**Background**

Small and medium metal shops can't find enough welders for short runs of frames and brackets. They want a six-axis collaborative arm that carries a MIG/MAG torch, stands on the welding table they already own and is taught by the welder beside it. We sell to these shops from a catalogue, about 4,000 arms a year. It is a premium tool, but buyers compare prices. Our control box, pendant and welding source exist already.

**Goals**

- Payload 12.5 kg at the tool flange, torch and holder included.
- Reach 1,300 mm from the base's axis to the centre of the last wrist joint.
- Swing between seams at 1 m/s or more, at any radius from 0.6 m out.
- Return to a taught point within ±0.1 mm.
- Weld round a frame in one go: base and tool turn at least 300° either way from the middle.
- Stop when the torch meets 80 N of contact.
- Hold the load in any pose when power is cut.
- Let a shop exchange a failed joint on site with hand tools.

**Constraints**

- Supply: 48 V DC, at most 615 W. The emergency stop cuts it.
- Table: 16 mm holes on a 50 mm grid. Footprint at most 300 × 300 mm, supply cable aside.
- Some buyers have pedestals with four M8 threads on a 170 mm circle and two 8 mm pins; the same arm must fit them.
- Tool face to ISO 9409-1-50-4-M6, with an eight-pin M8 socket giving 24 V beside it.
- Torch: a bought machine torch with a 60 mm round body and a 54 mm thick hose package.
- At most 45 kg complete with torch and mounting, so that two people can carry it.
- Spatter, grinding dust and splashes: IP54.
- Safety to ISO 10218-1.

---

**What 12.5 kg at full stretch asks of the shoulder**

I start with the arm straight out and level, because that pose sizes nearly everything. I set the upper arm at 612.7 mm and the forearm at 571.55 mm. The wrist adds 119.85 mm to its last joint and 116.55 mm, square to that, to the flange. The last joint's centre then reaches 1,304 mm from the shoulder axis, and the flange, at its worst angle, 1,351 mm.

The payload weighs 123 N, so it puts 123 × 1.351 = 166 Nm on the shoulder. I estimate the links at 13, 4, 2.1, 2 and 0.6 kg, with levers of about 0.25, 0.95, 1.18, 1.30 and 1.35 m. They add 127 Nm, for a total of 293 Nm. The same sum gives about 133 Nm at the elbow and 24 Nm at the first wrist joint.

**One joint, three sizes**

Motors low in the base, with belts up the arm, would lighten the wrist. But belts stretch, and a failed one means stripping the arm. I put a complete joint in each T-shaped housing instead: its output leaves at one end, its neighbour fastens to the side port, and a cap covers the electronics.

One size for all six joints would be cheapest to tool. It would also put about 5 kg more at each wrist joint, and each adds some 60 Nm at the shoulder. Three of them would take it from 293 to over 470 Nm. Six different sizes would multiply the tooling. I settle on three: large for base and shoulder, medium for the elbow, small for the wrist.

Planetary gears lose on backlash, since one arcminute at 1,351 mm is 0.39 mm. I choose strain wave gears, sizes 32, 25 and 20, each with a crossed roller bearing that carries the next link. The flexspline is held, which makes the ratio 101.

| | Large | Medium | Small |
|---|---|---|---|
| Motor peak, Nm/A × A | 0.17 × 35 | 0.11 × 25 | 0.11 × 13 |
| At the joint, gear 75% efficient | 451 Nm | 208 Nm | 108 Nm |
| Drive's limit (gear's peak) | 433 Nm | 204 Nm | 107 Nm |
| Greatest working torque | 330 Nm | 150 Nm | 54 Nm |
| Joint speed | 120°/s | 180°/s | 180°/s |

The large motor turns at 2,020 rpm for 120°/s. A second encoder reads the output itself, so gear wind-up doesn't hide from the controller.

**Wires inside, hose outside**

A 54 mm hose can't pass an 18 mm shaft bore, and a joint hollow enough for it would outgrow the arm. The torch hose therefore hangs from overhead. Only 48 V, 0 V and the bus pair pass through each joint, in a tube with a 13 mm bore, or 8 mm in the wrist. The larger plug is 8.4 mm square, under 11.9 mm over its corners, so finished leads pass through. The wires twist along their free length into a slack loop and allow ±360°.

**Holding when the power goes**

A friction brake on each motor would hold without play but adds weight and a larger magnet. I use a sprung pin that rises between the three teeth of a star on the motor shaft, held down by a 2 W solenoid. A rigid star would break the gear when caught at speed, so a disc spring grips it and lets it slip. On the large joint 305 N on two faces, at friction 0.3 and 23.5 mm, gives 4.3 Nm, or about 430 Nm at the joint. That is above the 293 Nm load. Friction varies, so each clutch is measured and shimmed.

**Links, seams and how they are made**

Stiffness sets the upper tube. It is 6061-T6, Ø108 × 6 mm. If the whole upper arm had that section, the payload would lower the flange by 123 × (1,351³ − 739³) / 3EI = 0.5 mm. The forearm's Ø86 × 2.5 tube in its place would sag 4.4 times as much. Stress is small: 433 Nm on the 5 mm wall at the bored seat gives 11 MPa, and 204 Nm on the forearm's 2 mm wall 19 MPa. The welds' fatigue life has still to be worked out. The tube ends are turned and laser welded on, with an AlMg5 ring in each seam against hot cracking. Seam faces are machined after welding, which makes the axes parallel.

The housings and the elbow bend are hollow with crossing passages, so they are A356, gravity die cast round a sand core. High-pressure casting would wash such a core away. The core needs 5 mm of sand between the gear's drum and the port's neck, so a sill fills the narrow place under the port in the large and medium housings. A 3 mm ring feeds the screw bosses of the large one. The foot and brake covers are forged in 6061 and machined, the output flanges turned from 7075, and the caps moulded in PC-ABS.

Six seams close with split clamps of two screws each. The wrist has no room for clamp lips, so its four seams use fifteen radial M3 screws. A dowel lets each close one way only. A rubber band, stretched by about 1.25%, seals every seam, and foam gaskets seal the caps.

The foot bolts straight to the 170 mm circle. For tables I add a separate 250 mm plate, so pedestal buyers don't carry its 3.3 kg.

At the tool, a six-axis sensor sits between flange body and tool flange and reads 100 N beyond the payload. A small board behind it makes 24 V for the M8 socket. Every drive board has a second processor that can set the brake and stop the motor alone.

**Building and mending it**

Shaft, rotor, bearings and clutch are built on the bench and slide into the housing as one. Brake cover, gear, output flange and board follow. The joints are then joined from the foot upward, each lead passed while its seam is open, and caps and torch come last. To exchange a joint, the shop takes off the caps, unplugs and frees the leads, slides the bands aside and opens the seams.

**Check against the brief**

- Payload: not yet shown. At rest, a full load at the flange takes 293 of 330 Nm (shoulder) and 133 of 150 Nm (elbow), both still without acceleration and the weight of the friction brakes asked for below, which must be added to the sums. Held for long at full stretch, the shoulder passes its gear's average rating of 281 Nm, so the control must limit such holds or the joint needs a larger gear. The elbow's spare 17 Nm lets a full load's centre sit only 0.14 m further out than the flange.
- Reach: met, 1,304 mm from the shoulder axis and 1,316 mm from the base's.
- Swing speed: met, 1.26 m/s at 0.6 m.
- Repeatability: to be tested.
- Turning: the joints at base and tool turn 360° each way. How far the overhead hose lets the tool follow is to be tested. The control stops the elbow at 160°, since soon past that the wrist would strike the upper arm.
- Contact stop at 80 N: to be tested. The force is within the sensor's 100 N, but sideways at the wire's tip, 0.45 m from the flange, it makes 36 Nm, and the sensor reads only 10 Nm beyond the payload. There the control must stop on torque, at about 20 N.
- Holding without power: missed. By the sums the clutches bear the load, with slip torque measured on every joint, but the star can turn almost 120° before it meets the pin. That is up to 1.2° at the joint, and up to 28 mm of sink at the flange from the shoulder alone. It could crush a welder's hand under the torch, so before release the shoulder, elbow and wrist joints need friction brakes, which hold without play, in place of pin and star. To hold the greatest working torques through the ratio of 101, they must give at least 3.3 Nm on the large motor's shaft, 1.5 Nm on the medium's and 0.54 Nm on the small's. Still to be worked out are whether such brakes fit the 13 mm between bearing plate and cover or need longer housings, and how much power and heat their magnets add. The model doesn't have these brakes yet; it still has pin and star.
- Joint exchange: hand tools suffice; the time, and calibrating the arm afterwards, are to be tested.
- Supply: 48 V met; the control box cuts it at an emergency stop. Lifting full load at full stretch and 120°/s would take 293 × 2.09 / 0.75 = 820 W at the motor's shaft alone, so the drives must slow that move to stay within 615 W.
- Table, footprint, pedestal, tool face and socket: met, with 16.5 mm holes 200 mm apart, 250 × 250 of 300 × 300 mm, foot holes for the four M8 and two pins on 170 mm, four M6 on 50 mm, and an eight-pin M8 giving 24 V.
- Torch: met; a split clamp on the holder takes its 60 mm body.
- Mass: 40.5 of the 45 kg allowed, by estimate, with pins and stars. Friction brakes add to it, so mass and joint loads must be summed again with them.
- IP54 and ISO 10218-1: to be tested and assessed. Spatter on bands and caps is the risk; both can be replaced, but if it burns through them in the test they need shields or another material.
- Price: not costed; it must be worked out for 4,000 arms a year.

Two more points stay open. There are no end stops, so the control must remember which turn a joint is in or the wires over-twist. A joint turned with the power off can escape that count, so before release each needs a stop or a turn counter that works unpowered. The clamps carry torque by friction alone, which needs a slip test.

design.py (build123d, millimetres) builds the pieces and their assembly, and ends with product, the parts list, where each made piece names the folder of its shop programs. Its other words: bodies: what moves as one, the first standing still; joins: how the copies of a body hold; joints: a tree, each at 0 in the pose drawn; stops: copies that meet at the end of a range; couples: gears, screws, belts and cables; followers: pushed along until they touch; springs: their two ends; cables: drawn only; order: each copy with the way it comes from, and how far; show: about six seconds of the product at work; stands: false if it is held, hung or bolted down; mounted: what a wall, door or bench holds; carries: the load of its use; yearly: how many are made in a year; spec: the ratings, loads, sizes and flows of such a product; drives: what moves each axis; tools: tool points with their payload. Part 1 of 4:

FILE: design.py
"""Six-axis collaborative arm, 1300 mm reach and 12.5 kg payload, with a MIG/MAG torch.

Each axis is a module in a T-shaped housing. A module's origin is where its axis meets that of its side port:
the cap lies toward +Z, the output toward -Z and the port toward +X. Its pieces are drawn in that frame.
"""
import functools
import math
from collections import defaultdict, namedtuple
from dataclasses import dataclass

from build123d import *


# ---------------------------------------------------------------- axes
SHOULDER_HEIGHT = 180.7
SHOULDER_OFFSET = 176
UPPER_ARM = 612.7
ELBOW_OFFSET = 137
FOREARM = 571.55
WRIST_1_OFFSET = 135.15
WRIST_2_OFFSET = 119.85
FLANGE_OFFSET = 116.55
POSE = (209, 97, -117, 153, 98.5, 168)  # base to wrist 3
JOINT_LIMIT = 360
ELBOW_LIMIT = 160  # its module turns 360 each way like the rest, but soon past this the wrist strikes the upper arm
RATIO = 101  # flexspline held, circular spline driven

# ---------------------------------------------------------------- fits and threads
LEAD_IN = 0.5
EDGE = 0.3
PRESS = 0.025  # interference, on the radius
SEAT = 0.005  # bearing and seal seats, on the radius
TRUE = 0.01  # the fine-bored H7/g6 seats that centre the wave generator in its gear, on the radius
SLIP = 0.02  # pilots, on the radius
PILOT = 0.06  # large spigots, on the radius
BOND = 0.04  # glue line
PITCH = {3: 0.5, 4: 0.7, 5: 0.8, 6: 1, 8: 1.25, 10: 1.5}
CLEARANCE = {3: 3.4, 4: 4.5, 5: 5.5, 6: 6.6, 8: 8.5, 10: 11}
HEAD = {3: 5.5, 4: 7, 5: 8.5, 6: 10, 8: 13, 10: 16}
SUNK_HEAD = 2.24  # ISO 10642, times the thread
# Screws have medium thread locker, but for those in the plastic caps. Class 12.9 in the gears and wrist collars (M3 at 1.7, M4 at 4, M5 at 8 Nm)
# and in the clamps (M3 at 2, M4 at 4.6 Nm), whose friction alone then carries the brakes' slip torque

# ---------------------------------------------------------------- seams and caps
BAND_WALL, BAND_STRETCH, BAND_PLAY = 1, 0.0125, 0.3  # the band is made so much tighter, and narrower, than its seat
BAND_SEAT = 1
GAP = 0.5
FLANK = math.tan(math.radians(15))  # of the clamp lips
SPIGOT = 2.5
CLAMP_SPLIT = 2.5
DOWEL_LENGTH, DOWEL_PROUD, DOWEL_PLAY = 6, 1.5, 0.05  # the spigot enters first and centres; one dowel in a radial slot then clocks the seam
COLLAR_KEY, COLLAR_KEY_LENGTH, COLLAR_KEY_DEPTH, COLLAR_KEY_AT = 3, 8, 3.2, 2.5  # a radial dowel in a slot clocks each wrist connection
# Fifteen radial M3 of 3 kN squeeze each wrist collar onto its plug. Closing the widest finish-turned H7/g7 fit takes 19 of their 45 kN;
# the rest holds 155 Nm by friction (0.15), so that the screws are only ever in tension
COLLAR_SCREW_AT, COLLAR_SCREW, COLLAR_WALL, COLLAR_GROOVE = 4.5, 8, 2.4, 6
COLLAR_PLUG, COLLAR_TAPER, COLLAR_PLAY = 10, 2, 0.02
CAP_BEAD = 1.5
CAP_FLOOR = 2
CAP_NOTCH = 7
CAP_FLANK = 0.66  # share of the crown below its round
GASKET, GASKET_FITTED = 3, 2  # closed-cell foam

# ---------------------------------------------------------------- inside every module
GEAR_SCREWS, OUTPUT_SCREWS = 12, 16
BRIM = 3
LIP_GRIP = 0.2
RIB = 3.5
CORE_SAND = 5  # the least thickness of a housing's core between gear drum and port
FEED_RING = 3  # on the large housing's web: the way by which its riser feeds the gear screws' bosses
POST_WIDTH = 7.5
LAND_RELIEF = 0.4  # beyond the O-ring's step, over the flexspline's diaphragm
O_RING_DEPTH, O_RING_ROOM = 0.75, 0.5  # a groove's depth as a share of the cord, and its width beyond the cord's
PLATE_SPIGOT, PLATE_FLANGE, PLATE_STEP, PLATE_LIP = 4, 2, 1.5, 2.5
BEARING_SHOULDER, BEARING_PROUD, KEEPER_R, KEEPER_LENGTH = 1.5, 0.1, 4.5, 5
WAVE_SPRING = 0.7
COVER_FLANGE, COVER_WALL, COVER_BOSS, ROOF, ROOF_POCKET, ROOF_SLOT, ROOF_SLOT_RUN = 2.5, 2.5, 1.5, 4, 1.5, 6, 8
COVER_DOWEL, COVER_DOWEL_LENGTH, COVER_DOWEL_ANGLE, BOARD_DOWEL_ANGLE = 2.5, 6, 195, 260
PAD, PAD_FITTED = 0.5, 0.4
STAR, STAR_TEETH, STAR_TOOTH, THRUST_FLANGE, THRUST_LAND, WASHER, SHIM = 1.5, 3, 5, 2.5, 3, 1, 0.8
PIN_R, PIN_HEAD_R, PIN_HEAD, PIN_STEM, PIN_GUIDE_R, PIN_LIFT = 2.5, 6, 2.2, 10, 2, 2.5
PIN_FLOAT, PIN_OVERRUN = 0.3, 0.2  # under its head and over its shoulder, so that the solenoid's plunger always seats
PIN_SPRING_D, PIN_SPRING_WIRE, PIN_SPRING_FITTED, PIN_SPRING_FREE = 6.6, 0.45, 3.5, 7.5  # 2.4 N held back, 0.9 N in the star
SOLENOID_R, SOLENOID_HEIGHT, SOLENOID_PINS, PLUNGER_R, POLE_R, POLE_Z, POLE_CONE = 6.5, 15, 10, 1, 3, 3, 1.5
SOLENOID_VOLTS, SOLENOID_WATTS = 12, 2
NUT_PITCH, NUT_WALL, NUT_RELIEF = 0.75, 6, 1.2
MAGNET_RING, RING_HUB, RING_HUB_WALL, TUBE_FLAT = 2, 3, 3, 0.3
READER, READER_SIZE, READER_GAP, READER_ANGLE = 2.5, (5, 10), 0.7, -60
RING_NUT, RING_NUT_WALL, RING_PITCH = 2, 1.5, 0.5
BOARD_RISE = 20  # above the rear bearing
BOARD, BOARD_PLAY, BOARD_SLOT_RUN, BOARD_HOLE = 1.6, 0.15, 1, 3.2  # the play is a side's, for edges routed to 0.1
STUD, STANDOFF_THREAD = 10, 8
BRIDGE, BRIDGE_RISE, BRIDGE_END_R, BRIDGE_ANGLE, GROMMET_FLANGE = 1, 11, 4, 30, 1
GUIDE_LENGTH, GUIDE_WALL = 6, 0.8
WIRE_GAP, HARNESS_SLOT, WIRE_NOTCH, POST_NOTCH = 0.25, 12, 14, 7
TIE_REACH, TIE_WIDTH, TIE_HOLE = 4, 2.5, 3
SOCKET_HEIGHT, SOCKET_FLOOR, SOCKET_WALL, MATED_HEIGHT, LATCH = 7, 1.5, 0.8, 10, 2
# Each harness plug passes its joint's wire tube, so that leads come crimped, housed and tested
Plug = namedtuple("Plug", "name depth width columns rows pitch pin")
ARM_HARNESS = Plug("Harness", 8.4, 8.4, 2, 2, 4.2, 1.8)
WRIST_HARNESS = Plug("Wrist harness", 5, 5, 2, 2, 2.5, 1.1)
PHASES = Plug("Phase", 4.4, 11.4, 1, 3, 4, 1.8)


@dataclass(eq=False)
class Module:
    """One size of joint module."""
    name: str
    r: float  # skin: radius, wall, output end, port shoulder, band width
    wall: float
    end: float
    port: float
    band: float
    rim: float  # cap: height and slope of its rim and of its top, taper, corner
    rim_slope: float
    top: float
    top_slope: float
    taper: float
    corner: float
    cap_wall: float
    post_r: float  # standoffs: radius, and the length at each angle
    posts: dict
    slide: float  # connection: slide ring, pilot, neck, lip, bore
    pilot_r: float
    neck_r: float
    lip_r: float
    lip: float
    bore_r: float
    clamp_screw: tuple  # thread, length, radius, seat
    dowel: float
    gear_z: float  # gear: face of the circular spline; catalogue sizes, but for the wrist's flange and its screw circle, which are made to order
    floor: float
    gear_size: int
    gear_r: float
    gear_height: float
    gear_pitch_r: float
    spline_r: float
    spline_height: float
    spline_pitch_r: float
    teeth_r: float
    screw: int
    gear_screw: int
    output_screw: int
    cord: float  # the O-rings on the gear's two faces: cord and bores
    land_ring: float
    spline_ring: float
    stator_r: float  # motor
    rotor_r: float
    stack: float
    coil: float
    shaft_r: float  # shaft, its bearings, seals and key
    shaft_bore_r: float
    shoulder_r: float
    bearing: tuple  # name, outside radius, width, inner ring's radius
    seal_r: float
    output_seal_r: float
    seal: float
    key: tuple  # side, length, depth in the shaft
    circlip: tuple  # groove's radius, thickness, width
    star_r: float  # brake, encoders, wires
    nut_r: float
    disc: tuple  # the clutch's disc spring: outside, bore, thickness, free and fitted height
    shim_r: float
    flat_r: float
    ring_r: float
    tube_bore_r: float
    tube_seat_r: float
    tube_bearing: tuple
    board_screws: tuple
    motor_angle: float
    plug: Plug
    wire: float
    tube_wire: float
    lead: float
    lead_hole: int
    kt: float  # Nm an ampere, low enough for full speed on 42 V, and the phase current's peak
    amps: float
    rated: float
    peak: float
    speed: float

    def __post_init__(self):
        self.band_r = self.r - BAND_WALL
        self.band_grip = round(BAND_STRETCH * self.band_r, 1)
        self.shoulder = self.end + self.band  # where the next piece's skin begins
        self.clamp = self.band - BAND_SEAT - self.slide - 2 * GAP
        self.nose = BAND_SEAT + GAP + self.clamp / 2 if self.lip else self.band - self.slide - GAP
        self.seam_z = self.nose - self.shoulder
        self.land_z = self.gear_z + self.gear_height
        self.web_z = self.land_z + 1 + self.wall
        self.seal_z = self.land_z - 1
        self.front_z = self.seal_z + 2
        self.stack_z = self.web_z + 2 + self.coil
        self.rear_z = self.stack_z + self.stack + self.coil + max(2, 9 - self.bearing[2])
        self.sleeve_r = self.stator_r + RIB
        self.sleeve_z = self.rear_z + PLATE_SPIGOT
        self.plate_z = self.rear_z + self.bearing[2] + PLATE_LIP
        self.pin_z = self.plate_z + PIN_FLOAT
        self.star_z = self.pin_z + PIN_HEAD + GAP
        self.washer_z = self.star_z + STAR
        self.shim_z = self.washer_z + WASHER + self.disc[4]
        self.nut_z = self.shim_z + SHIM
        self.board_z = self.rear_z + self.bearing[2] + BOARD_RISE
        self.shaft_top = self.board_z - READER - READER_GAP
        self.motor_ring_z = self.shaft_top - MAGNET_RING
        self.motor_ring_bore_r = self.shaft_bore_r + 1
        self.cover_r = self.post_r - 4
        self.cover_bore_r = self.cover_r - COVER_WALL
        self.cover_z = self.sleeve_z + PLATE_FLANGE
        self.post_z = self.cover_z + COVER_FLANGE
        self.roof_z = self.board_z - PAD_FITTED
        self.ceiling_z = self.roof_z - ROOF
        self.tie_z = self.ceiling_z - TIE_WIDTH
        self.boss_r = self.tube_bearing[1] + COVER_BOSS
        self.board_top = self.board_z + BOARD
        self.board_r = self.post_r + 4
        self.board_screw_at = self.cover_bore_r - 3.5
        self.ring_z = self.board_top + READER + READER_GAP
        self.tube_r = self.shaft_bore_r - 1
        self.tube_foot = self.seam_z + (SPIGOT + GAP if self.lip else 1 - COLLAR_PLUG)
        self.tube_bearing_z = self.ring_z - GAP - self.tube_bearing[2]
        self.ring_nut_z = self.ring_z + RING_HUB
        self.tube_thread_z = self.ring_nut_z - 1.5 * RING_PITCH
        self.tube_top = self.ring_nut_z + RING_NUT + GAP
        self.bridge_z = self.board_top + BRIDGE_RISE
        self.bridge_at = self.ring_r + 4
        self.cam_top = self.gear_z + self.key[1] + 5
        self.cam_foot = self.gear_z + 2.5
        self.key_z = self.cam_top - 2 - self.key[1] / 2
        self.groove = self.cord * O_RING_DEPTH
        self.pin_at = self.star_r + PIN_R + GAP
        self.socket_at = self.ring_r + 7
        self.reader_at = self.ring_r - READER_SIZE[0] / 2
        self.lead_at = self.stator_r - 3 - self.lead / 2
        self.wire_at = self.cover_r + TIE_REACH


LARGE = Module("large", r=75.5, wall=4.5, end=80, port=81, band=15, rim=59, rim_slope=19, top=91, top_slope=5, taper=3, corner=12, cap_wall=2.5,
               post_r=64, posts={30: 65, 90: 60, 150: 55, 210: 55, 270: 60, 330: 65},
               slide=2.5, pilot_r=56, neck_r=61, lip_r=64.5, lip=2.7, bore_r=52, clamp_screw=(4, 16, 69.5, 8), dowel=3,
               gear_z=-74, floor=6, gear_size=32, gear_r=71, gear_height=36, gear_pitch_r=66, spline_r=55, spline_height=14,
               spline_pitch_r=50, teeth_r=41, screw=5, gear_screw=35, output_screw=16, cord=1.5, land_ring=116, spline_ring=85,
               stator_r=57.5, rotor_r=36, stack=26, coil=8,
               shaft_r=12.5, shaft_bore_r=9, shoulder_r=15, bearing=("6005", 23.5, 12, 16), seal_r=16, output_seal_r=16, seal=4,
               key=(3, 10, 1.8), circlip=(11.45, 1.2, 3), star_r=31, nut_r=11, disc=(50, 25.4, 0.9, 2.1, 1.7), shim_r=17.5, flat_r=11.5,
               ring_r=19.5, tube_bore_r=6.5, tube_seat_r=7.5, tube_bearing=("6702", 10.5, 4, 9), board_screws=(75, 165, 300),
               motor_angle=120, plug=ARM_HARNESS, wire=3, tube_wire=3, lead=3, lead_hole=12, kt=0.17, amps=35, rated=330, peak=433, speed=120)
MEDIUM = Module("medium", r=58.5, wall=4, end=62, port=62, band=14, rim=41, rim_slope=22, top=71, top_slope=5, taper=4.5, corner=11, cap_wall=2.2,
                post_r=48, posts={45: 40, 135: 32, 225: 32, 315: 40},
                slide=2.5, pilot_r=42.5, neck_r=47, lip_r=49.5, lip=2.3, bore_r=38.5, clamp_screw=(3, 12, 53.5, 6.5), dowel=2.5,
                gear_z=-55.5, floor=5, gear_size=25, gear_r=55, gear_height=29, gear_pitch_r=51, spline_r=42.5, spline_height=10,
                spline_pitch_r=38.5, teeth_r=32, screw=4, gear_screw=30, output_screw=12, cord=1.5, land_ring=89, spline_ring=66,
                stator_r=42.5, rotor_r=26, stack=24, coil=5,
                shaft_r=12.5, shaft_bore_r=9, shoulder_r=14, bearing=("6805", 18.5, 7, 14.4), seal_r=16, output_seal_r=16, seal=4,
                key=(3, 10, 1.8), circlip=(11.45, 1.2, 3), star_r=31, nut_r=11, disc=(50, 25.4, 0.75, 1.8, 1.5), shim_r=17.5, flat_r=11.5,
                ring_r=19.5, tube_bore_r=6.5, tube_seat_r=7.5, tube_bearing=("6702", 10.5, 4, 9), board_screws=(45, 145, 315),
                motor_angle=90, plug=ARM_HARNESS, wire=2.4, tube_wire=2, lead=2.4, lead_hole=10, kt=0.11, amps=25, rated=150, peak=204, speed=180)
SMALL = Module("small", r=46.5, wall=3.5, end=56.5, port=52.35, band=11, rim=35, rim_slope=20, top=59, top_slope=3, taper=3, corner=9, cap_wall=2.2,
               post_r=37, posts={60: 35, 180: 32, 300: 35},
               slide=1.5, pilot_r=40, neck_r=41.2, lip_r=0, lip=0, bore_r=34.5, clamp_screw=(), dowel=0,
               gear_z=-56.5, floor=4.5, gear_size=20, gear_r=43, gear_height=25.5, gear_pitch_r=39.75, spline_r=35, spline_height=8.5,
               spline_pitch_r=31, teeth_r=25.5, screw=3, gear_screw=25, output_screw=10, cord=1, land_ring=73, spline_ring=54,
               stator_r=30, rotor_r=17.5, stack=20, coil=4,
               shaft_r=8.5, shaft_bore_r=6, shoulder_r=9.75, bearing=("6803", 13, 5, 9.95), seal_r=11.5, output_seal_r=11, seal=3,
               key=(2, 8, 1.2), circlip=(7.6, 1, 2.2), star_r=21, nut_r=7.5, disc=(32, 17.3, 0.5, 1.3, 1.05), shim_r=12, flat_r=7.6,
               ring_r=15, tube_bore_r=4, tube_seat_r=5, tube_bearing=("6700", 7.5, 4, 6.25), board_screws=(70, 275),
               motor_angle=120, plug=WRIST_HARNESS, wire=2, tube_wire=2, lead=1.6, lead_hole=8, kt=0.11, amps=13, rated=54, peak=107, speed=180)
SIZES = (LARGE, MEDIUM, SMALL)
LONG_PORT = WRIST_1_OFFSET - SMALL.shoulder  # wrist 2's housing
BEND_R = ELBOW_OFFSET - MEDIUM.shoulder

# ---------------------------------------------------------------- arm tubes and their ends
TubeEnd = namedtuple("TubeEnd", "size tube_r wall seat_r rim flare length")
UPPER_SECTION, FOREARM_SECTION = (54, 6, 49), (43, 2.5, 41)  # radius, wall and bored seat
ROOT_FLARE = TubeEnd(LARGE, *UPPER_SECTION, 15, 30.5, 33)
ELBOW_COLLAR = TubeEnd(MEDIUM, *UPPER_SECTION, 9.5, 15, 28)
FOREARM_FLARE = TubeEnd(MEDIUM, *FOREARM_SECTION, 13, 25.5, 28)
WRIST_PLUG = TubeEnd(SMALL, *FOREARM_SECTION, 5.5, 13, 25)
# The spigot backs a laser butt weld, 2.5 wide. An AlMg5 ring between the turned faces gives 60% of the melt, which keeps 6061 from hot cracking
TUBE_SPIGOT, TUBE_PLAY, FILLER = 8, 0.04, 1.6
UPPER_TUBE = UPPER_ARM - sum(e.size.port + e.size.nose + e.length + FILLER for e in (ROOT_FLARE, ELBOW_COLLAR))
FOREARM_TUBE = FOREARM - BEND_R - SMALL.port - sum(e.size.nose + e.length + FILLER for e in (FOREARM_FLARE, WRIST_PLUG))

# ---------------------------------------------------------------- foot
PLATE_SIDE, PLATE, PLATE_CORNER = 250, 20, 15
TABLE_PITCH, TABLE_HOLE = 200, 16.5  # system 16 welding table, 50 grid
FOOT_R, FOOT_SKIRT, FOOT_BORE_R = 95, 16, 73
FOOT_HEIGHT = SHOULDER_HEIGHT - LARGE.shoulder
FOOT_BOLT_R, FOOT_BOLT_SEAT = 85, 14
NOTCH_FLOOR, NOTCH_ROOT, NOTCH_R, NOTCH_FLARE = 23, 77.5, 8.5, 50
GLAND_Z, GLAND_SEAT, GLAND_FACE = 19, 89, 30
FOOT_CEILING, EARTH_AT, EARTH_ANGLE, LUG, LUG_LENGTH = FOOT_HEIGHT - 9, 56.5, 30, 0.8, 14
CONNECTOR_AT, CONNECTOR_R, CONNECTOR_LENGTH = (256, 0, 12), 12, 106

# ---------------------------------------------------------------- tool flange, ISO 9409-1-50-4-M6; z = 0 is its face
ISO_PITCH_R, ISO_BOSS_R, ISO_RECESS_R, ISO_PIN, ISO_BOSS, ISO_RECESS = 25, 31.5, 15.75, 6, 6.5, 6
FLANGE_R = SMALL.r
FLANGE_LENGTH = FLANGE_OFFSET - SMALL.shoulder
TOOL_PLATE, SENSOR, SENSOR_R, SENSOR_PITCH_R, FLANGE_WEB = 16, 13, 28, 22, 6
# On each of its faces the sensor is located by one round dowel and clocked by one diamond pin; its recess leaves those two room
SENSOR_PIN, SENSOR_PIN_LENGTH, DIAMOND_LAND, DIAMOND_WIDTH, SENSOR_ROOM = 4, 8, 1.5, 3.5, 0.05
SENSOR_RECESS_R = SENSOR_R + SENSOR_ROOM
WEB_TOP = TOOL_PLATE + SENSOR + FLANGE_WEB
SPACER, TOOL_BOARD_R, TOOL_POST_R = 3, 33, 28.5
TOOL_BOARD_TOP = WEB_TOP + SPACER + BOARD
SENSOR_LEAD_AT, SENSOR_LEAD_HOLE = 9, 7
# The sensor's plug passes the holes in web and board, and the socket's its own tapped hole, so that both come with finished leads
SidePlug = namedtuple("SidePlug", "name width x y heading")
TOOL_HARNESS = SidePlug("Tool board connector", 11, -20, -9, 270)
SENSOR_PLUG = SidePlug("Sensor connector", 4.8, -8, -17, 270)
SOCKET_PLUG = SidePlug("Tool socket connector", 6, 7, -18.5, 180)
TOOL_PLUGS, TOOL_PLUG_HEIGHT, TOOL_PLUG_MOUTH = (TOOL_HARNESS, SENSOR_PLUG, SOCKET_PLUG), 4.4, 5
TOOL_SOCKET_Z, TOOL_SOCKET_FLAT, TOOL_SOCKET_COLLAR, TOOL_SOCKET_END = 40.5, 45.5, 2, 9
FLAT_TOP, FLAT_LENGTH = TOOL_SOCKET_Z + 6, 18
INSERT, INSERT_PITCH, INSERT_LENGTH = 8, 1, 10  # the steel bushes of the four M6 threads
O_RING_Z, FLANGE_RING = 11, (60, 2)

# ---------------------------------------------------------------- torch and holder
HOLDER_R, WAIST_R, WAIST_Z, FLARE_R, FLARE_Z = 45, 20, -55, 38, -97
EYE_R, EYE_HEIGHT, END_CAP = 34, 35, 4
STUB_R, END_BOSS, CONE_SPIGOT_R, WAIST_PIN_AT, EYE_PIN_AT = 20, 10, 10, 15, 27
TONGUE, EYE_TONGUE, WEDGE, WEDGE_AT, WEDGE_PITCH, WEDGE_SINK = 36, 63, 22, 54.5, 17, 8.5  # behind the torch
MILLED_CORNER, SLIT = 9, 2
TORCH_AT, TORCH_TILT = (99, 0, -172), 12
TORCH_SEAT_R, TORCH_CLAMP_R, TORCH_CLAMP, PINCH_AT, PINCH_ANGLE = 30, 39, 31, 40, -60
BODY_TOP, BODY_FOOT, GUARD_LENGTH, GUARD_PITCH, HOSE_D = 112, -66, 198, 11, 54
NECK_R, NECK_STRAIGHT, NECK_BEND_R, NECK_BEND, NECK_SWIVEL = 10, 82, 120, 22, -20
INSULATOR, DIFFUSER, NOZZLE, STICK_OUT = 7, 27, 64, 12
GAS_WAY_R = 3
TORCH_R, KEY_Z, KEY_ANGLES, GUARD_WEBS = 41, 30, (-48, 18), 6
CLIP_Z, CLIP_WIDTH, CLIP_BAND, CLIP_ANGLE = BODY_TOP + GUARD_LENGTH - 8, 9, 0.8, -70
CUFF_AT, CUFF_LENGTH = (-51, 93, 289), 92  # where the control lead enters its sleeve
CUFF_STEPS = ((46, 0, 18), (40, 18, 33), (50, 33, 39), (46, 39, 50), (41, 50, 72), (50, 72, 78), (46, 78, CUFF_LENGTH))  # diameter, from, to
HANGER_Z, HANGER_REACH, HANGER_ANGLE = 75, 46, 60

# ---------------------------------------------------------------- the work: a square tube on a plate
WORK_AT, WORK_PLATE, WORK_TUBE, WORK_TUBE_Y = (11, -815, 0), (150, 100, 20), (60, 4, 50), 10

UP = (Align.CENTER, Align.CENTER, Align.MIN)
DOWN = (Align.CENTER, Align.CENTER, Align.MAX)
OUTWARD = (Align.MIN, Align.CENTER, Align.MIN)
ALONG_X = Rot(0, 90, 0)
FLIP = Rot(180, 0, 0)


# ================================================================ sketches and holes
def section(profile):
    """Half section about Z through (r, z); a third number chamfers that corner, a fourth rounds it."""
    corners = []
    for k, p in enumerate(profile):
        if len(p) == 3:
            here = Vector(p[:2])
            corners += [here + (Vector(q[:2]) - here).normalized() * p[2] for q in (profile[k - 1], profile[(k + 1) % len(profile)])]
        else:
            corners.append(Vector(p[:2]))
    with BuildSketch(Plane.XZ) as sketch:
        with BuildLine():
            Polyline(corners, close=True)
        make_face()
        for r, z, _, radius in (p for p in profile if len(p) == 4):
            fillet(sketch.vertices().sort_by_distance((r, z, 0))[0], radius)
    return sketch.sketch


def rounded(corners):
    """Outline through (point, radius) corners."""
    with BuildSketch() as sketch:
        Polygon(*[p for p, _ in corners], align=None)
        for p, radius in corners:
            fillet(sketch.vertices().sort_by_distance(p)[0], radius)
    return sketch.sketch


def sleeve(inside, outside, z0, z1, edge=0):
    """Profile of a plain ring."""
    return [(r, z, edge) if edge and r else (r, z) for r, z in ((inside, z0), (outside, z0), (outside, z1), (inside, z1))]


def around(count, first=0):
    return [first + k * 360 / count for k in range(count)]


def polar(r, angle, z=0):
    return Vector(r * math.cos(math.radians(angle)), r * math.sin(math.radians(angle)), z)


# kind: "drill", "flat" (bottom), "ream", "tap" (blind) or "tap through"; sink: a countersink's diameter
Bore = namedtuple("Bore", "at along d depth kind sink pitch", defaults=("drill", 0, 0))


def axial(r, angles, z, way, *hole):
    return [Bore(polar(r, a, z), Vector(0, 0, way), *hole) for a in angles]


def radial(r, angles, z, *hole):
    return [Bore(polar(r, a, z), polar(-1, a), *hole) for a in angles]


def carried(place, holes):
    return [h._replace(at=(place * Pos(h.at)).position, along=(place * Pos(h.along)).position - place.position) for h in holes]


def seats(holes, proud=0):
    """Places for the screws of these holes, their heads so far outside the mouth."""
    return [Plane(h.at - h.along * proud, z_dir=-h.along).location for h in holes]


def drill(holes):
    """Cuts the holes in the part that is being built."""
    alike = defaultdict(list)
    for h in holes:
        alike[h[2:]].append(h)
    for (d, depth, kind, sink, fine), group in alike.items():
        with Locations(seats(group)):
            Cylinder(d / 2, depth, align=DOWN, mode=Mode.SUBTRACT)
            if kind == "tap":
                pitch = fine or PITCH[d]
                Cylinder((d - pitch) / 2, depth + 2 * pitch, align=DOWN, mode=Mode.SUBTRACT)
            if kind == "ream":
                Cylinder(d / 2 - 0.1, depth + 0.6, align=DOWN, mode=Mode.SUBTRACT)
            if sink:
                Cone(d / 4, sink / 2, sink / 2 - d / 4, align=DOWN, mode=Mode.SUBTRACT)


def turned(profile, holes=()):
    with BuildPart() as piece:
        revolve(section(profile), Axis.Z)
        drill(holes)
    return piece.part


# ================================================================ connections under the bands
def lip_root(j):
    return j.lip + (j.lip_r - j.neck_r) * FLANK


def port_nose(j):
    """From the skin's shoulder at z = 0 to the bore: a clamp lip with its spigot, or the wrist's collar."""
    if not j.lip:
        return [(j.band_r, 0), (j.band_r, j.nose, EDGE), (j.pilot_r, j.nose, EDGE)]
    return [(j.band_r, 0), (j.band_r, BAND_SEAT), (j.neck_r, BAND_SEAT), (j.neck_r, j.nose - lip_root(j)), (j.lip_r, j.nose - j.lip),
            (j.lip_r, j.nose), (j.pilot_r - PILOT, j.nose), (j.pilot_r - PILOT, j.nose + SPIGOT, LEAD_IN), (j.bore_r, j.nose + SPIGOT)]


def port_mate(j, z):
    """What meets the port at the seam z, from the bore outward: the second lip, or the wrist's plug."""
    if not j.lip:
        return [(j.bore_r, z - COLLAR_PLUG, EDGE), (j.pilot_r - LEAD_IN, z - COLLAR_PLUG),
                (j.pilot_r - COLLAR_PLAY, z - COLLAR_PLUG + COLLAR_TAPER), (j.pilot_r - COLLAR_PLAY, z)]
    return [(j.pilot_r, z, EDGE), (j.lip_r, z), (j.lip_r, z + j.lip), (j.neck_r, z + lip_root(j))]


COLLAR_ANGLES = around(OUTPUT_SCREWS)[1:]  # between the output flange's screws; the key dowel takes the first place


def dowel_r(j):
    return j.pilot_r + GAP + j.dowel / 2


def port_holes(j):
    if j.lip:
        return axial(dowel_r(j), [0], j.nose, -1, j.dowel, DOWEL_LENGTH - DOWEL_PROUD, "ream")
    return radial(j.pilot_r + COLLAR_WALL, COLLAR_ANGLES, COLLAR_SCREW_AT, CLEARANCE[3], COLLAR_WALL + 1)


def key_hole(z):
    return radial(SMALL.pilot_r, [0], z - COLLAR_KEY_AT, COLLAR_KEY, COLLAR_KEY_DEPTH, "ream")


def mate_holes(j, z):
    return [] if j.lip else key_hole(z) + radial(j.pilot_r, COLLAR_ANGLES, z - j.nose + COLLAR_SCREW_AT, 3, 7, "tap")


def dowel_slot(d, start, end, angle, z, depth):
    """Cuts a dowel's slot, from one radius to the other and up from z, in the part that is being built."""
    with BuildSketch(Plane.XY.offset(z)) as slot:
        with Locations(Rot(0, 0, angle) * Pos((start + end) / 2, 0)):
            RectangleRounded(end - start, d + DOWEL_PLAY, (d - GAP) / 2)
    extrude(slot.sketch, depth, mode=Mode.SUBTRACT)


def seam_slot(j, z):
    """In the second lip, open to its pilot bore."""
    return j.dowel, j.pilot_r - j.dowel, dowel_r(j) + j.dowel / 2 + GAP, 0, z, DOWEL_PROUD + GAP


def collar_seats(port):
    """Cuts a wrist collar of the part that is being built: a groove with a flat for each screw's head, and the slot for the key dowel."""
    with BuildSketch(Plane(port).offset(COLLAR_SCREW_AT)) as groove:
        Circle(SMALL.r)
        RegularPolygon(SMALL.pilot_r + COLLAR_WALL, OUTPUT_SCREWS, major_radius=False, rotation=180 / OUTPUT_SCREWS, mode=Mode.SUBTRACT)
    extrude(groove.sketch, COLLAR_GROOVE / 2, both=True, mode=Mode.SUBTRACT)
    with Locations(port * Pos(SMALL.pilot_r - 1, 0, SMALL.nose - COLLAR_KEY_AT - COLLAR_KEY / 2 - GAP)):
        Box(COLLAR_KEY_LENGTH, COLLAR_KEY + DOWEL_PLAY, SMALL.nose, align=OUTWARD, mode=Mode.SUBTRACT)


def clamp_profile(j):
    half, inside, bottom = j.clamp / 2, j.neck_r + GAP, j.lip_r + 0.4
    mouth, floor = (j.lip + (j.lip_r - r) * FLANK for r in (inside, bottom))
    return [(inside, -half), (j.band_r, -half, EDGE), (j.band_r, half, EDGE), (inside, half),
            (inside, mouth), (bottom, floor), (bottom, -floor), (inside, -mouth)]


def clamp_holes(j):
    d, length, x, seat = j.clamp_screw
    face, inward = CLAMP_SPLIT / 2, Vector(0, 1, 0)
    return [Bore(Vector(x, face, 0), inward, CLEARANCE[d], seat + 1), Bore(Vector(-x, face, 0), inward, d, length - seat + 1, "tap")]


def make_clamp_half(j):
    d, _, x, seat = j.clamp_screw
    with BuildPart() as half:
        revolve(section(clamp_profile(j)), Axis.Z)
        split(bisect_by=Plane.ZX.offset(CLAMP_SPLIT / 2))
        with BuildSketch(Plane.XZ.offset(-seat)):  # room for the screw's head
            with Locations((x + d, 0)):
                SlotCenterToCenter(2 * d, 2 * d)
        extrude(amount=-j.r, mode=Mode.SUBTRACT)
        drill(clamp_holes(j))
    return half.part


def make_band(j):
    """As made, tight enough to grip when 40 K warm. Both edges seal on unbroken seats, in silicone grease."""
    return turned(sleeve(j.band_r - j.band_grip, j.r, 0, j.band - BAND_PLAY))


def slide_ring_profile(j):
    """The band turns on it; the clamp or collar behind it keeps it from creeping out of the housing."""
    inside, outside = j.gear_r - 1.5, j.gear_r + 0.04
    return [(inside, -j.end - j.slide), (j.band_r, -j.end - j.slide, EDGE), (j.band_r, -j.end), (outside, -j.end),
            (outside, SPIGOT - j.end, EDGE), (inside, SPIGOT - j.end)]


def make_slide_ring(j):
    return turned(slide_ring_profile(j))


# ================================================================ housings and caps
def slant(z, rise):
    """The plane through the axis at z that rises toward the port."""
    return Plane((0, 0, z), x_dir=(1, 0, rise), z_dir=(-rise, 0, 1))


def rim_plane(j, above=0):
    return slant(j.rim + above, math.tan(math.radians(j.rim_slope)))


def oval(plane, r):
    """Where a cylinder about the axis cuts a slanted plane."""
    with BuildSketch(plane) as sketch:
        Ellipse(r / plane.z_dir.Z, r)
    return sketch.sketch


@functools.cache
def saddle(j):
    """The blend that flows from the barrel into the round of the port."""
    r, reach, count = j.r - 0.1, min(j.end, j.port) - 1, 48

    def point(turn, t):
        c, s = math.cos(turn), math.sin(turn)
        wrap = c * math.pi / 2
        on_barrel, on_port = Vector(r * math.cos(wrap), r * math.sin(wrap), (reach - 1) * s), Vector(reach, r * c, r * s)
        corner = Vector(r * (1 - c * math.sin(wrap)) / math.cos(wrap) if abs(s) > 1e-6 else 0, r * c, r * s)
        return on_barrel * (1 - t) ** 2 + corner * (2 * t * (1 - t)) + on_port * t ** 2

    def loop(points):
        return Wire([Edge.make_spline(points, periodic=True, parameters=list(range(count + 1)))])

    turns = [math.radians(a) for a in around(count, 90)]
    loops = [loop([point(a, k / 7) for a in turns]) for k in range(8)]
    root = loop([Vector(-5, 0.8 * p.Y, 0.9 * p.Z) for p in (point(a, 0) for a in turns)])
    return Solid(Shell([*Shell.make_loft(loops).faces(), *Shell.make_loft([root, loops[0]], True).faces(), Face(root), Face(loops[-1])]))


def housing_skin(j, port, nose, stock=0):
    """Barrel, blend and port as one solid; nose is the port's profile beyond its shoulder."""
    root = min(j.end, j.port) - 1.2 - port
    stub = turned([(0, root), (j.r, root), (j.r, 0), *nose, (0, nose[-1][1])])
    with BuildPart() as skin:
        revolve(section(sleeve(0, j.r, -j.end - stock, j.top, 0 if stock else LEAD_IN)), Axis.Z)
        split(bisect_by=rim_plane(j, stock), keep=Keep.BOTTOM)
        add(saddle(j))
        add(Pos(port, 0, 0) * ALONG_X * stub)
    return skin.part


def gear_angles(j):
    return around(GEAR_SCREWS, min(j.posts) % 30)


def land_recess(j):
    """Inward over the gear's land: the step that holds and squeezes its O-ring"""
    wall_r = j.land_ring / 2 + j.cord
    return [(wall_r, j.land_z), (wall_r, j.land_z + j.groove), (j.spline_r + 1, j.land_z + j.groove)]


def housing_bores(j, stock=0):
    """Up the axis: gear seat, seal seat, the front bearing's sliding seat, stator seat. Machined faces stand in by stock"""
    s, (_, bearing_r, width, _) = stock, j.bearing
    hub_r, hub_foot, hub_top, floor = bearing_r + 4, j.seal_z - j.seal, j.front_z + width, j.front_z - WAVE_SPRING
    land_r, ledge_r, relief = j.spline_r + 1, j.stator_r - 2, j.land_z + j.groove + LAND_RELIEF
    return [(j.gear_r - s, -j.end - s, LEAD_IN), (j.gear_r - s, j.land_z - s), *([(land_r, j.land_z - s)] if s else land_recess(j)), (land_r, relief),
            (hub_r, relief, 0, 2), (hub_r, hub_foot), (j.seal_r - SEAT - s, hub_foot, LEAD_IN), (j.seal_r - SEAT - s, j.seal_z - s),
            (j.seal_r - 1.5 - s, j.seal_z - s), (j.seal_r - 1.5 - s, floor + s), (bearing_r + SEAT - s, floor + s), (bearing_r + SEAT - s, hub_top, LEAD_IN),
            (hub_r, hub_top), (hub_r + 1, j.web_z), (ledge_r, j.web_z, 0, 2), (ledge_r, j.stack_z + s),
            (j.stator_r + BOND - s, j.stack_z + s), (j.stator_r + BOND - s, j.sleeve_z + s, LEAD_IN)]


def housing_room(j, port, stock=0):
    """All that is hollow: barrel and port, less gear drum, web, stator sleeve, ribs and bosses"""
    inside, drum_r, foot = j.r - j.wall, j.r - 0.5, -j.end - stock
    mouth_r, neck = (j.bore_r, port - 4) if j.lip else (j.pilot_r - stock, port - 3)
    with BuildPart() as frame:
        if j.lip:  # under the port's bore a sill joins its neck to the drum, where no sand could stand between them
            with BuildSketch(Plane.YZ):
                Rectangle(2 * math.ceil(math.sqrt(drum_r ** 2 - (neck - CORE_SAND) ** 2)), inside, align=(Align.CENTER, Align.MAX))
                Circle(mouth_r, mode=Mode.SUBTRACT)
            extrude(amount=port)
            Cylinder(j.gear_r + 1, j.end, align=DOWN, mode=Mode.SUBTRACT)
        revolve(section([(drum_r, foot), *housing_bores(j, stock), (j.sleeve_r, j.sleeve_z + stock), (j.sleeve_r, j.web_z), (drum_r, j.web_z)]), Axis.Z)
        if j is LARGE:
            revolve(section(sleeve(j.sleeve_r - 1, drum_r, j.web_z - 1, j.web_z + FEED_RING)), Axis.Z)
        start, span = j.sleeve_r - 1, inside - j.sleeve_r + 2
        with Locations([Rot(0, 0, a) * Pos(start, 0, j.web_z - 1) for a in gear_angles(j)]):
            Box(span, 2 * j.screw + 1.5, 3 * j.screw, align=OUTWARD)
        with Locations([Rot(0, 0, a) * Pos(j.gear_pitch_r, 0, j.web_z - 1) for a in gear_angles(j)]):
            Box(drum_r - j.gear_pitch_r - 0.4, 2 * j.screw + 1.5, 3 * j.screw, align=OUTWARD)
        with Locations([Rot(0, 0, a) * Pos(start, 0, j.web_z) for a in gear_angles(j) if 100 < a < 260]):
            Box(span, RIB, j.sleeve_z - 7 - j.web_z, align=OUTWARD)
        with Locations([Rot(0, 0, a) * Pos(start, 0, j.web_z) for a in j.posts]):
            Box(span, POST_WIDTH, j.sleeve_z - 2 - j.web_z, align=OUTWARD)
            Box(j.post_r + 3.5 - start, POST_WIDTH, j.sleeve_z + stock - j.web_z, align=OUTWARD)
    way = turned([(0, 0), (inside - 0.5, 0), (inside - 0.5, neck, 0, 2), (mouth_r, neck), (mouth_r, port + 20), (0, port + 20)])
    with BuildPart() as room:
        revolve(section([(0, foot), (j.r - 1, foot), (j.r - 1, j.web_z - 1), (inside, j.web_z - 1), (inside, j.top), (0, j.top)]), Axis.Z)
        add(ALONG_X * way)
        add(frame.part, mode=Mode.SUBTRACT)
    return room.part


def ring_start(j):
    """The face of the main bearing's outer ring, on which the gear screws bear."""
    return j.gear_z + j.spline_height - 1.5


def gear_taps(j):
    return axial(j.gear_pitch_r, gear_angles(j), j.land_z, 1, j.screw, j.gear_screw - (j.land_z - ring_start(j)) + 2 * PITCH[j.screw], "tap")


def post_taps(j):
    return axial(j.post_r, j.posts, j.sleeve_z, -1, 3, STUD - PLATE_FLANGE - COVER_FLANGE + 1.5, "tap")


def make_housing(j, port):
    skin, room = housing_skin(j, port, [*port_nose(j)[:-1], port_nose(j)[-1][:2]]), housing_room(j, port)
    with BuildPart() as housing:
        add(skin)
        add(room, mode=Mode.SUBTRACT)
        if not j.lip:
            with Locations(Pos(port + j.nose, 0, 0) * ALONG_X):
                Cone(j.pilot_r - EDGE, j.pilot_r + EDGE, 2 * EDGE, align=DOWN, mode=Mode.SUBTRACT)
            collar_seats(Pos(port, 0, 0) * ALONG_X)
        drill(gear_taps(j) + post_taps(j) + carried(Pos(port, 0, 0) * ALONG_X, port_holes(j)))
    return housing.part


@functools.cache
def dome(j, wall=0):
    """The cap's crown, or the room that lies one wall inside it. Rows: how far in, and what share of the height."""
    shares = [(a, CAP_FLANK + (1 - CAP_FLANK) * math.sin(a)) for a in map(math.radians, (0, 22, 44, 66, 88))]
    rows = [(0, 0)] + [(j.taper * w / CAP_FLANK + j.corner * (1 - math.cos(a)), w) for a, w in shares]
    rim, top = (math.tan(math.radians(a)) for a in (j.rim_slope, j.top_slope))
    foot = j.rim + GASKET_FITTED + (-0.4 if wall else 1.2)
    rings = [oval(slant(foot * (1 - w) + (j.top - wall) * w, rim * (1 - w) + top * w), j.r - wall - inset) for inset, w in rows]
    with BuildPart() as crown:
        loft(rings[:2])
        loft(rings[1:])
    return crown.part


def cap_seats(j):
    """Angle and height of each screw's seat in the cap."""
    return [(a, j.post_z + length + CAP_FLOOR) for a, length in j.posts.items()]


def notches(j, width, below):
    """A drafted slot that rises from each screw's seat and opens outward."""
    with BuildPart() as slots:
        for angle, z in cap_seats(j):
            with BuildSketch(Plane.XY.offset(z - below)):
                with Locations(Rot(0, 0, angle) * Pos(j.post_r + 7, 0)):
                    SlotCenterToCenter(14, width)
            extrude(amount=16, taper=-3)
    return slots.part


def cap_outside(j):
    bead = [oval(rim_plane(j, -1), j.r + CAP_BEAD), oval(rim_plane(j, GASKET_FITTED + 2), j.r + CAP_BEAD - 0.1)]
    crown, pockets = dome(j), notches(j, CAP_NOTCH, 0)
    with BuildPart() as outside:
        loft(bead)
        fillet(outside.faces().filter_by(GeomType.PLANE).sort_by(Axis.Z)[-1].edges(), 0.9)
        add(crown)
        add(pockets, mode=Mode.SUBTRACT)
    return outside.part


def cap_inside(j):
    skirt, crown, bosses = oval(rim_plane(j, -2), j.r + 0.3), dome(j, j.cap_wall), notches(j, CAP_NOTCH + 3.4, CAP_FLOOR)
    with BuildPart() as inside:
        add(crown)
        add(bosses, mode=Mode.SUBTRACT)
        extrude(skirt, 2 + GASKET_FITTED, dir=(0, 0, 1))
        with Locations([polar(j.post_r, a, z) for a, z in cap_seats(j)]):
            Cylinder(CLEARANCE[3] / 2, CAP_FLOOR + 0.5, align=DOWN)
    return inside.part


def make_cap(j):
    outside, inside = cap_outside(j), cap_inside(j)
    with BuildPart() as cap:
        add(outside)
        add(inside, mode=Mode.SUBTRACT)
    return cap.part


def gasket_ovals(j):
    return [(r / math.cos(math.radians(j.rim_slope)), r) for r in (j.r - 0.2, j.r - j.wall - 0.2)]


def make_gasket(j):
    outside, inside = gasket_ovals(j)
    with BuildPart() as gasket:
        with BuildSketch():
            Ellipse(*outside)
            Ellipse(*inside, mode=Mode.SUBTRACT)
        extrude(amount=GASKET)
    return gasket.part


# ================================================================ gear unit (bought; teeth and rollers undrawn)
OUTPUT_ANGLES = around(OUTPUT_SCREWS, 180 / OUTPUT_SCREWS)


def spline_taps(j):
    return axial(j.spline_pitch_r, OUTPUT_ANGLES, j.gear_z, 1, j.screw, j.spline_height, "tap through")


def gear_holes(j):
    return axial(j.gear_pitch_r, gear_angles(j), ring_start(j), 1, CLEARANCE[j.screw], j.gear_height)


def raceway(j, play):
    middle, r = (j.gear_z + j.spline_height + j.land_z - BRIM) / 2, j.spline_r + play
    return [(r, middle - j.screw * 0.6), (r + j.screw * 0.6, middle), (r, middle + j.screw * 0.6)]


def make_circular_spline(j):
    return turned(sleeve(j.teeth_r, j.spline_r - SLIP, j.gear_z, j.gear_z + j.spline_height, EDGE), spline_taps(j))


def make_main_inner_ring(j):
    foot, top = j.gear_z + j.spline_height, j.land_z - BRIM
    return turned([(j.teeth_r + 1.5, foot), (j.spline_r, foot), *raceway(j, 0), (j.spline_r, top), (j.teeth_r + 1.5, top)])


def make_main_outer_ring(j):
    inside, top = j.spline_r + 0.05, j.land_z - BRIM
    return turned([(inside, ring_start(j)), *raceway(j, 0.05), (inside, top), (j.gear_r - TRUE, top), (j.gear_r - TRUE, ring_start(j))], gear_holes(j))


def make_flexspline(j):
    outside, wall, brim_r = j.teeth_r - 0.1, 0.6, j.spline_r + 1.5
    return turned([(outside - wall, j.gear_z + 1), (outside, j.gear_z + 1), (outside, j.land_z - wall), (brim_r, j.land_z - wall),
                   (brim_r, j.land_z - BRIM), (j.gear_r - TRUE, j.land_z - BRIM), (j.gear_r - TRUE, j.land_z, LEAD_IN), (outside - wall, j.land_z)], gear_holes(j))


def make_wave_generator(j):
    bore, outside, top = j.shaft_r - 0.5 - SEAT, j.teeth_r - 0.8, j.gear_z + j.spline_height
    side, _, depth = j.key
    with BuildPart() as cam:
        revolve(section([(bore, j.cam_foot), (bore + 6, j.cam_foot), (bore + 6, j.gear_z + 1), (outside, j.gear_z + 1, LEAD_IN), (outside, top, LEAD_IN),
                         (bore + 5, top), (bore + 5, j.cam_top), (bore, j.cam_top, 0.1)]), Axis.Z)
        with Locations((0, 0, j.gear_z)):
            Box(bore + side - depth + 0.1, side + SLIP, j.gear_height, align=OUTWARD, mode=Mode.SUBTRACT)
    return cam.part


# ================================================================ output
def output_flange_profile(j):
    z, mate = j.gear_z, port_mate(j, j.seam_z)
    shoulder = [] if j.lip else [(j.neck_r, j.seam_z)]
    return [*mate, *shoulder, (j.neck_r, z + 2, EDGE), (j.spline_r, z + 2, LEAD_IN), (j.spline_r, z), (j.output_seal_r - SEAT, z, EDGE),
            (j.output_seal_r - SEAT, z - j.seal), (j.shaft_r + 1, z - j.seal), (j.shaft_r + 1, z - j.seal - 1.5), (j.tube_r, z - j.seal - 1.5, 0.25),
            (j.tube_r, j.tube_foot), (mate[0][0], j.tube_foot)]


def output_holes(j):
    return axial(j.spline_pitch_r, OUTPUT_ANGLES, j.gear_z - j.floor, 1, CLEARANCE[j.screw], j.floor)


def output_counterbores(j):
    return axial(j.spline_pitch_r, OUTPUT_ANGLES, j.tube_foot, 1, HEAD[j.screw] + 0.5, j.gear_z - j.floor - j.tube_foot, "flat")


def make_output_flange(j):
    inside, outside = (j.spline_ring - O_RING_ROOM) / 2, (j.spline_ring + O_RING_ROOM) / 2 + j.cord
    with BuildPart() as flange:
        revolve(section(output_flange_profile(j)), Axis.Z)
        revolve(section(sleeve(inside, outside, j.gear_z - j.groove, j.gear_z)), Axis.Z, mode=Mode.SUBTRACT)
        drill(output_counterbores(j) + output_holes(j) + mate_holes(j, j.seam_z))
        if j.lip:
            dowel_slot(*seam_slot(j, j.seam_z))
    return flange.part


def make_o_ring(bore, cord):
    with BuildPart() as ring:
        Torus((bore + cord) / 2, cord / 2)
    return ring.part

def wire_tube_profile(j):
    """Its foot is bonded in the output flange; the compound sets while the bearing at its top holds it on the axis."""
    bore, foot, seat, outside, low = j.tube_bore_r, j.tube_r - SLIP, j.tube_seat_r + SEAT, j.tube_r + 0.5, j.gear_z - j.seal - 1.5
    crest, run_out = j.tube_seat_r - SLIP, j.tube_thread_z - 1.5 * RING_PITCH
    return [(bore, j.tube_foot, EDGE), (foot, j.tube_foot, EDGE), (foot, low), (outside, low), (outside, j.tube_bearing_z),
            (seat, j.tube_bearing_z), (seat, run_out - GAP), (crest, run_out), (crest, j.tube_top, EDGE), (bore, j.tube_top, EDGE)]


def make_wire_tube(j):
    with BuildPart() as tube:
        revolve(section(wire_tube_profile(j)), Axis.Z)
        with Locations((j.tube_seat_r - TUBE_FLAT, 0, j.ring_z - EDGE)):  # clocks the code ring
            Box(1, 2 * j.tube_seat_r, BRIDGE_RISE, align=OUTWARD, mode=Mode.SUBTRACT)
    return tube.part


def make_seal(shaft_r, r, width):
    """Rotary lip seal, standing on z = 0."""
    lip = shaft_r - LIP_GRIP
    return turned([(r, 0, EDGE), (r, width, EDGE), (shaft_r + 0.6, width), (lip, 1.2), (lip, 0.6),
                   (shaft_r + 0.8, 0.6), (shaft_r + 1.4, width - 1), (r - 1, width - 1), (r - 1, 0)])


# ================================================================ motor
def make_stator(j):
    inside, slots = j.rotor_r + GAP, 18
    with BuildPart() as stator:
        revolve(section(sleeve(inside, j.stator_r, j.stack_z, j.stack_z + j.stack, EDGE)), Axis.Z)
        with BuildSketch(Plane.XY.offset(j.stack_z - j.coil)):
            with PolarLocations(0, slots):
                Polygon(polar(inside + 1.5, -9), polar(j.stator_r - 3, -9), polar(j.stator_r - 3, 9), polar(inside + 1.5, 9), align=None)
        extrude(amount=j.stack + 2 * j.coil)
    return stator.part


def make_rotor(j):
    poles, top = 16, j.stack_z + j.stack
    with BuildPart() as rotor:
        revolve(section(sleeve(j.shoulder_r, j.rotor_r, j.stack_z, top, EDGE)), Axis.Z)
        if j.rotor_r > 20:
            revolve(section(sleeve(j.shoulder_r + 3, j.rotor_r - 6, j.stack_z, top - 6)), Axis.Z, mode=Mode.SUBTRACT)
        with BuildSketch(Plane.XY.offset(j.stack_z)):
            with PolarLocations(j.rotor_r, poles):
                Rectangle(5, 1)
        extrude(amount=j.stack, mode=Mode.SUBTRACT)
    return rotor.part


def motor_shaft_profile(j):
    foot, collar, (groove_r, clip, _) = j.gear_z - j.seal - GAP, j.stack_z + j.stack, j.circlip
    nose, journal, body, groove = j.shaft_r - 0.5 + SEAT, j.shaft_r + SEAT, j.shoulder_r - BOND, j.cam_foot - clip - 0.1
    spigot = j.motor_ring_bore_r - SLIP
    return [(j.shaft_bore_r, foot), (nose, foot, LEAD_IN), (nose, groove), (groove_r, groove), (groove_r, j.cam_foot), (nose, j.cam_foot),
            (nose, j.cam_top), (journal, j.cam_top, 0.2), (journal, j.front_z + j.bearing[2]),
            (body, j.front_z + j.bearing[2], EDGE), (body, collar, 0, 0.5), (j.shoulder_r + 1.5, collar), (j.shoulder_r + 1.5, collar + 3), (body, collar + 3, 0, 0.5),
            (body, j.rear_z, EDGE), (journal, j.rear_z), (journal, j.star_z - GAP), (j.shaft_r - SLIP, j.star_z - GAP),
            (j.shaft_r - SLIP, j.nut_z, 0.2), (j.nut_r - SLIP, j.nut_z), (j.nut_r - SLIP, j.motor_ring_z, 0.2), (spigot, j.motor_ring_z),
            (spigot, j.shaft_top, EDGE), (j.shaft_bore_r, j.shaft_top)]


def make_circlip(j):
    """DIN 471, hanging under z = 0."""
    bore_r, thickness, width = j.circlip
    eyes = [polar(bore_r + 2.3, 180 + a) for a in (-16, 16)]
    with BuildPart() as clip:
        with BuildSketch():
            with Locations((0.5, 0)):
                Circle(bore_r + width - 0.5)
            Circle(bore_r, mode=Mode.SUBTRACT)
            Rectangle(2 * bore_r, 2 * eyes[0].Y, align=(Align.MAX, Align.CENTER), mode=Mode.SUBTRACT)
            with Locations(eyes):
                Circle(2)
                Circle(0.9, mode=Mode.SUBTRACT)
        extrude(amount=-thickness)
    return clip.part


def key_place(j):
    return Pos(j.shaft_r - 0.5 - j.key[2], 0, j.key_z) * ALONG_X


def make_key(j, tight=0.014):
    side, length, _ = j.key
    with BuildPart() as key:
        with BuildSketch():
            SlotOverall(length, side + tight)
        extrude(amount=side)
    return key.part


def make_motor_shaft(j):
    key_seat = key_place(j) * make_key(j, 0)  # DIN 6885 A
    with BuildPart() as shaft:
        revolve(section(motor_shaft_profile(j)), Axis.Z)
        add(key_seat, mode=Mode.SUBTRACT)
        with Locations([Rot(0, 0, a) * Pos(j.flat_r, 0, j.washer_z - EDGE) for a in around(2)]):  # these drive the clutch washer
            Box(2, 2 * j.shaft_r, BOARD_RISE, align=OUTWARD, mode=Mode.SUBTRACT)
    return shaft.part


def ball_track(bearing, play):
    r, middle = bearing[3] + play, bearing[2] / 2
    return [(r, middle - 0.8), (r - 0.8, middle), (r, middle + 0.8)]


def make_bearing_inner(bearing, bore_r):
    _, _, width, r = bearing
    return turned([(bore_r, 0, EDGE), (r, 0), *ball_track(bearing, 0), (r, width), (bore_r, width, EDGE)])


def make_bearing_outer(bearing):
    _, outside, width, r = bearing
    return turned([(outside, 0, EDGE), (r + 0.05, 0), *ball_track(bearing, 0.05), (r + 0.05, width), (outside, width, EDGE)])


def make_preload_spring(j):
    """Wave spring under the front bearing, drawn flat at its fitted height."""
    return turned(sleeve(j.bearing[1] - BEARING_SHOULDER, j.bearing[1] - 0.1, 0, WAVE_SPRING))


def bearing_plate_profile(j):
    """The rear bearing locates the shaft both ways: three screw heads clamp its outer ring against the lip."""
    _, bearing_r, width, _ = j.bearing
    under, lip, lip_r = j.rear_z + BEARING_PROUD, j.rear_z + width, bearing_r - BEARING_SHOULDER
    spigot_r, pilot_r, hub_r, step_z = j.stator_r + BOND - TRUE, j.cover_bore_r - SLIP, j.pin_at + PIN_HEAD_R, j.cover_z + PLATE_STEP
    top = [(pilot_r, step_z, EDGE), (hub_r, step_z), (hub_r, j.plate_z, EDGE)] if j is LARGE else [(pilot_r, j.plate_z, EDGE)]
    return [(bearing_r, under, LEAD_IN), (spigot_r, under, LEAD_IN), (spigot_r, j.sleeve_z), (j.board_r, j.sleeve_z, EDGE), (j.board_r, j.cover_z, EDGE),
            (pilot_r, j.cover_z), *top, (lip_r, j.plate_z, EDGE), (lip_r, lip), (bearing_r, lip)]


def bearing_plate_holes(j):
    return [*axial(j.post_r, j.posts, j.cover_z, -1, CLEARANCE[3], PLATE_FLANGE),
            *axial(j.pin_at, [180], j.plate_z, -1, 2 * PIN_R, j.plate_z - j.rear_z + 1, "ream"),
            *axial(j.pin_at, [180], j.plate_z, -1, PIN_SPRING_D + 0.9, PIN_SPRING_FITTED - PIN_FLOAT, "flat")]


def cover_slot(j):
    """For the dowel that clocks the brake cover; open to the plate's rim."""
    return COVER_DOWEL, j.post_r - COVER_DOWEL / 2 - GAP, j.board_r + COVER_DOWEL, COVER_DOWEL_ANGLE, j.sleeve_z, PLATE_FLANGE


def keeper_taps(j):
    under = j.rear_z + BEARING_PROUD
    thread = (j.plate_z - under, "tap through") if j is SMALL else (KEEPER_LENGTH + 1, "tap")
    return axial(j.bearing[1] - BEARING_SHOULDER + KEEPER_R, around(3), under, 1, 3, *thread)


def wire_slots(j):
    """Radius of the round end, angle and width of the open slots for the harness and for the motor leads."""
    return [(j.cover_r + GAP + HARNESS_SLOT / 2, 0, HARNESS_SLOT), (j.lead_at + 2, j.motor_angle, j.lead_hole)]


def wire_ways(j):
    """Cuts those slots in the plate or cover that is being built; they end below the brake star."""
    with BuildSketch(Plane.XY.offset(j.rear_z)) as ways:
        for r, angle, width in wire_slots(j):
            with Locations(Rot(0, 0, angle) * Pos(r + 10, 0)):
                SlotCenterToCenter(20, width)
    extrude(ways.sketch, j.star_z - j.rear_z, mode=Mode.SUBTRACT)


def make_bearing_plate(j):
    with BuildPart() as plate:
        revolve(section(bearing_plate_profile(j)), Axis.Z)
        wire_ways(j)
        dowel_slot(*cover_slot(j))
        drill(bearing_plate_holes(j) + keeper_taps(j))
    return plate.part


# ================================================================ brake and encoders
# A pin stops the star, which a disc spring grips, dry, between the bronze thrust ring's land and a keyed bronze washer. The shaft's step stands 0.4 or more
# above the free spring and centres it and the shims; the nut is tightened on that step. At a friction of 0.3 the springs give 305, 147 or 104 N, and
# the star slips at 4.3, 2.1 or 0.94 Nm: 430, 210 or 95 Nm at the joint, which is over its load and about half the gear's momentary limit.
# Each clutch is run in, measured and shimmed to within 10% of that; the springs' travel covers frictions from 0.2 to 0.4.
# At full speed a gap between two teeth passes the pin in 4.5 ms or more; the pin's spring lifts it through the star in 3.7.
def thrust_ring_profile(j):
    """Its friction face is z = 0; its foot stands on the rear bearing's inner ring."""
    bore, outside, foot = j.shaft_r + SEAT - PRESS, j.disc[0] / 2, j.rear_z + j.bearing[2] - j.star_z
    return [(bore, foot, EDGE), (j.shaft_r + 1.4, foot), (j.shaft_r + 1.4, -THRUST_FLANGE), (outside, -THRUST_FLANGE), (outside, 0, EDGE),
            (outside - THRUST_LAND, 0), (outside - THRUST_LAND - EDGE, -EDGE), (bore, -EDGE, EDGE)]


def make_thrust_ring(j):
    return turned(thrust_ring_profile(j))


def star_outline(j):
    """Corners of the brake star, with their radii."""
    root, half = math.ceil(j.disc[0] / 2), STAR_TOOTH / 2
    tooth = [(root, -half, 1), (j.star_r - 0.1, -half, 1), (j.star_r - 0.1, half, 1), (root, half, 1)]
    corners = []
    for a in around(STAR_TEETH):
        corners += [(Vector(x, y).rotate(Axis.Z, a), radius) for x, y, radius in tooth]
        corners += [(polar(root + 1, a + between), 10) for between in range(30, 360 // STAR_TEETH, 30)]
    return corners


def make_brake_star(j):
    with BuildPart() as star:
        extrude(rounded(star_outline(j)), STAR)
        Cylinder(washer_bore(j)[0], STAR, align=UP, mode=Mode.SUBTRACT)
    return star.part


def washer_bore(j):
    """Radius, and half the width across its two flats."""
    return j.shaft_r + 0.15, j.flat_r + 0.05


def make_clutch_washer(j):
    bore_r, flat = washer_bore(j)
    with BuildPart() as washer:
        Cylinder(j.disc[0] / 2, WASHER, align=UP)
        with BuildSketch():
            Circle(bore_r)
            Rectangle(2 * flat, 3 * bore_r, mode=Mode.INTERSECT)
        extrude(amount=WASHER, mode=Mode.SUBTRACT)
    return washer.part


def make_clutch_spring(j):
    """Disc spring, at its fitted height."""
    outside, bore, thickness, _, height = j.disc
    r, inside, land = outside / 2, bore / 2, 1
    return turned([(r, 0), (r, thickness), (inside + land, height), (inside, height), (inside, height - thickness), (r - land, 0)])


def make_clutch_shim(j):
    """DIN 988; the pack is drawn as one ring"""
    return turned(sleeve(j.shaft_r + 0.1, j.shim_r, 0, SHIM))


def clutch_nut_profile(j):
    """Its counterbore clears the end of the shaft's thread."""
    relief_r, outside, thread_z, top = j.nut_r + EDGE, j.nut_r + NUT_WALL, j.nut_z + NUT_RELIEF, j.motor_ring_z - EDGE
    return [(relief_r, j.nut_z), (outside, j.nut_z, EDGE), (outside, top, EDGE), (j.nut_r, top), (j.nut_r, thread_z), (relief_r, thread_z)]


def clutch_nut_holes(j):
    """For a pin spanner."""
    return axial(j.nut_r + NUT_WALL / 2, around(2), j.motor_ring_z - EDGE, -1, 3, 2)


def make_clutch_nut(j):
    return turned(clutch_nut_profile(j), clutch_nut_holes(j))


def make_motor_ring(j):
    return turned([(j.motor_ring_bore_r, 0), (j.ring_r, 0, EDGE), (j.ring_r, MAGNET_RING, EDGE), (j.motor_ring_bore_r, MAGNET_RING)])
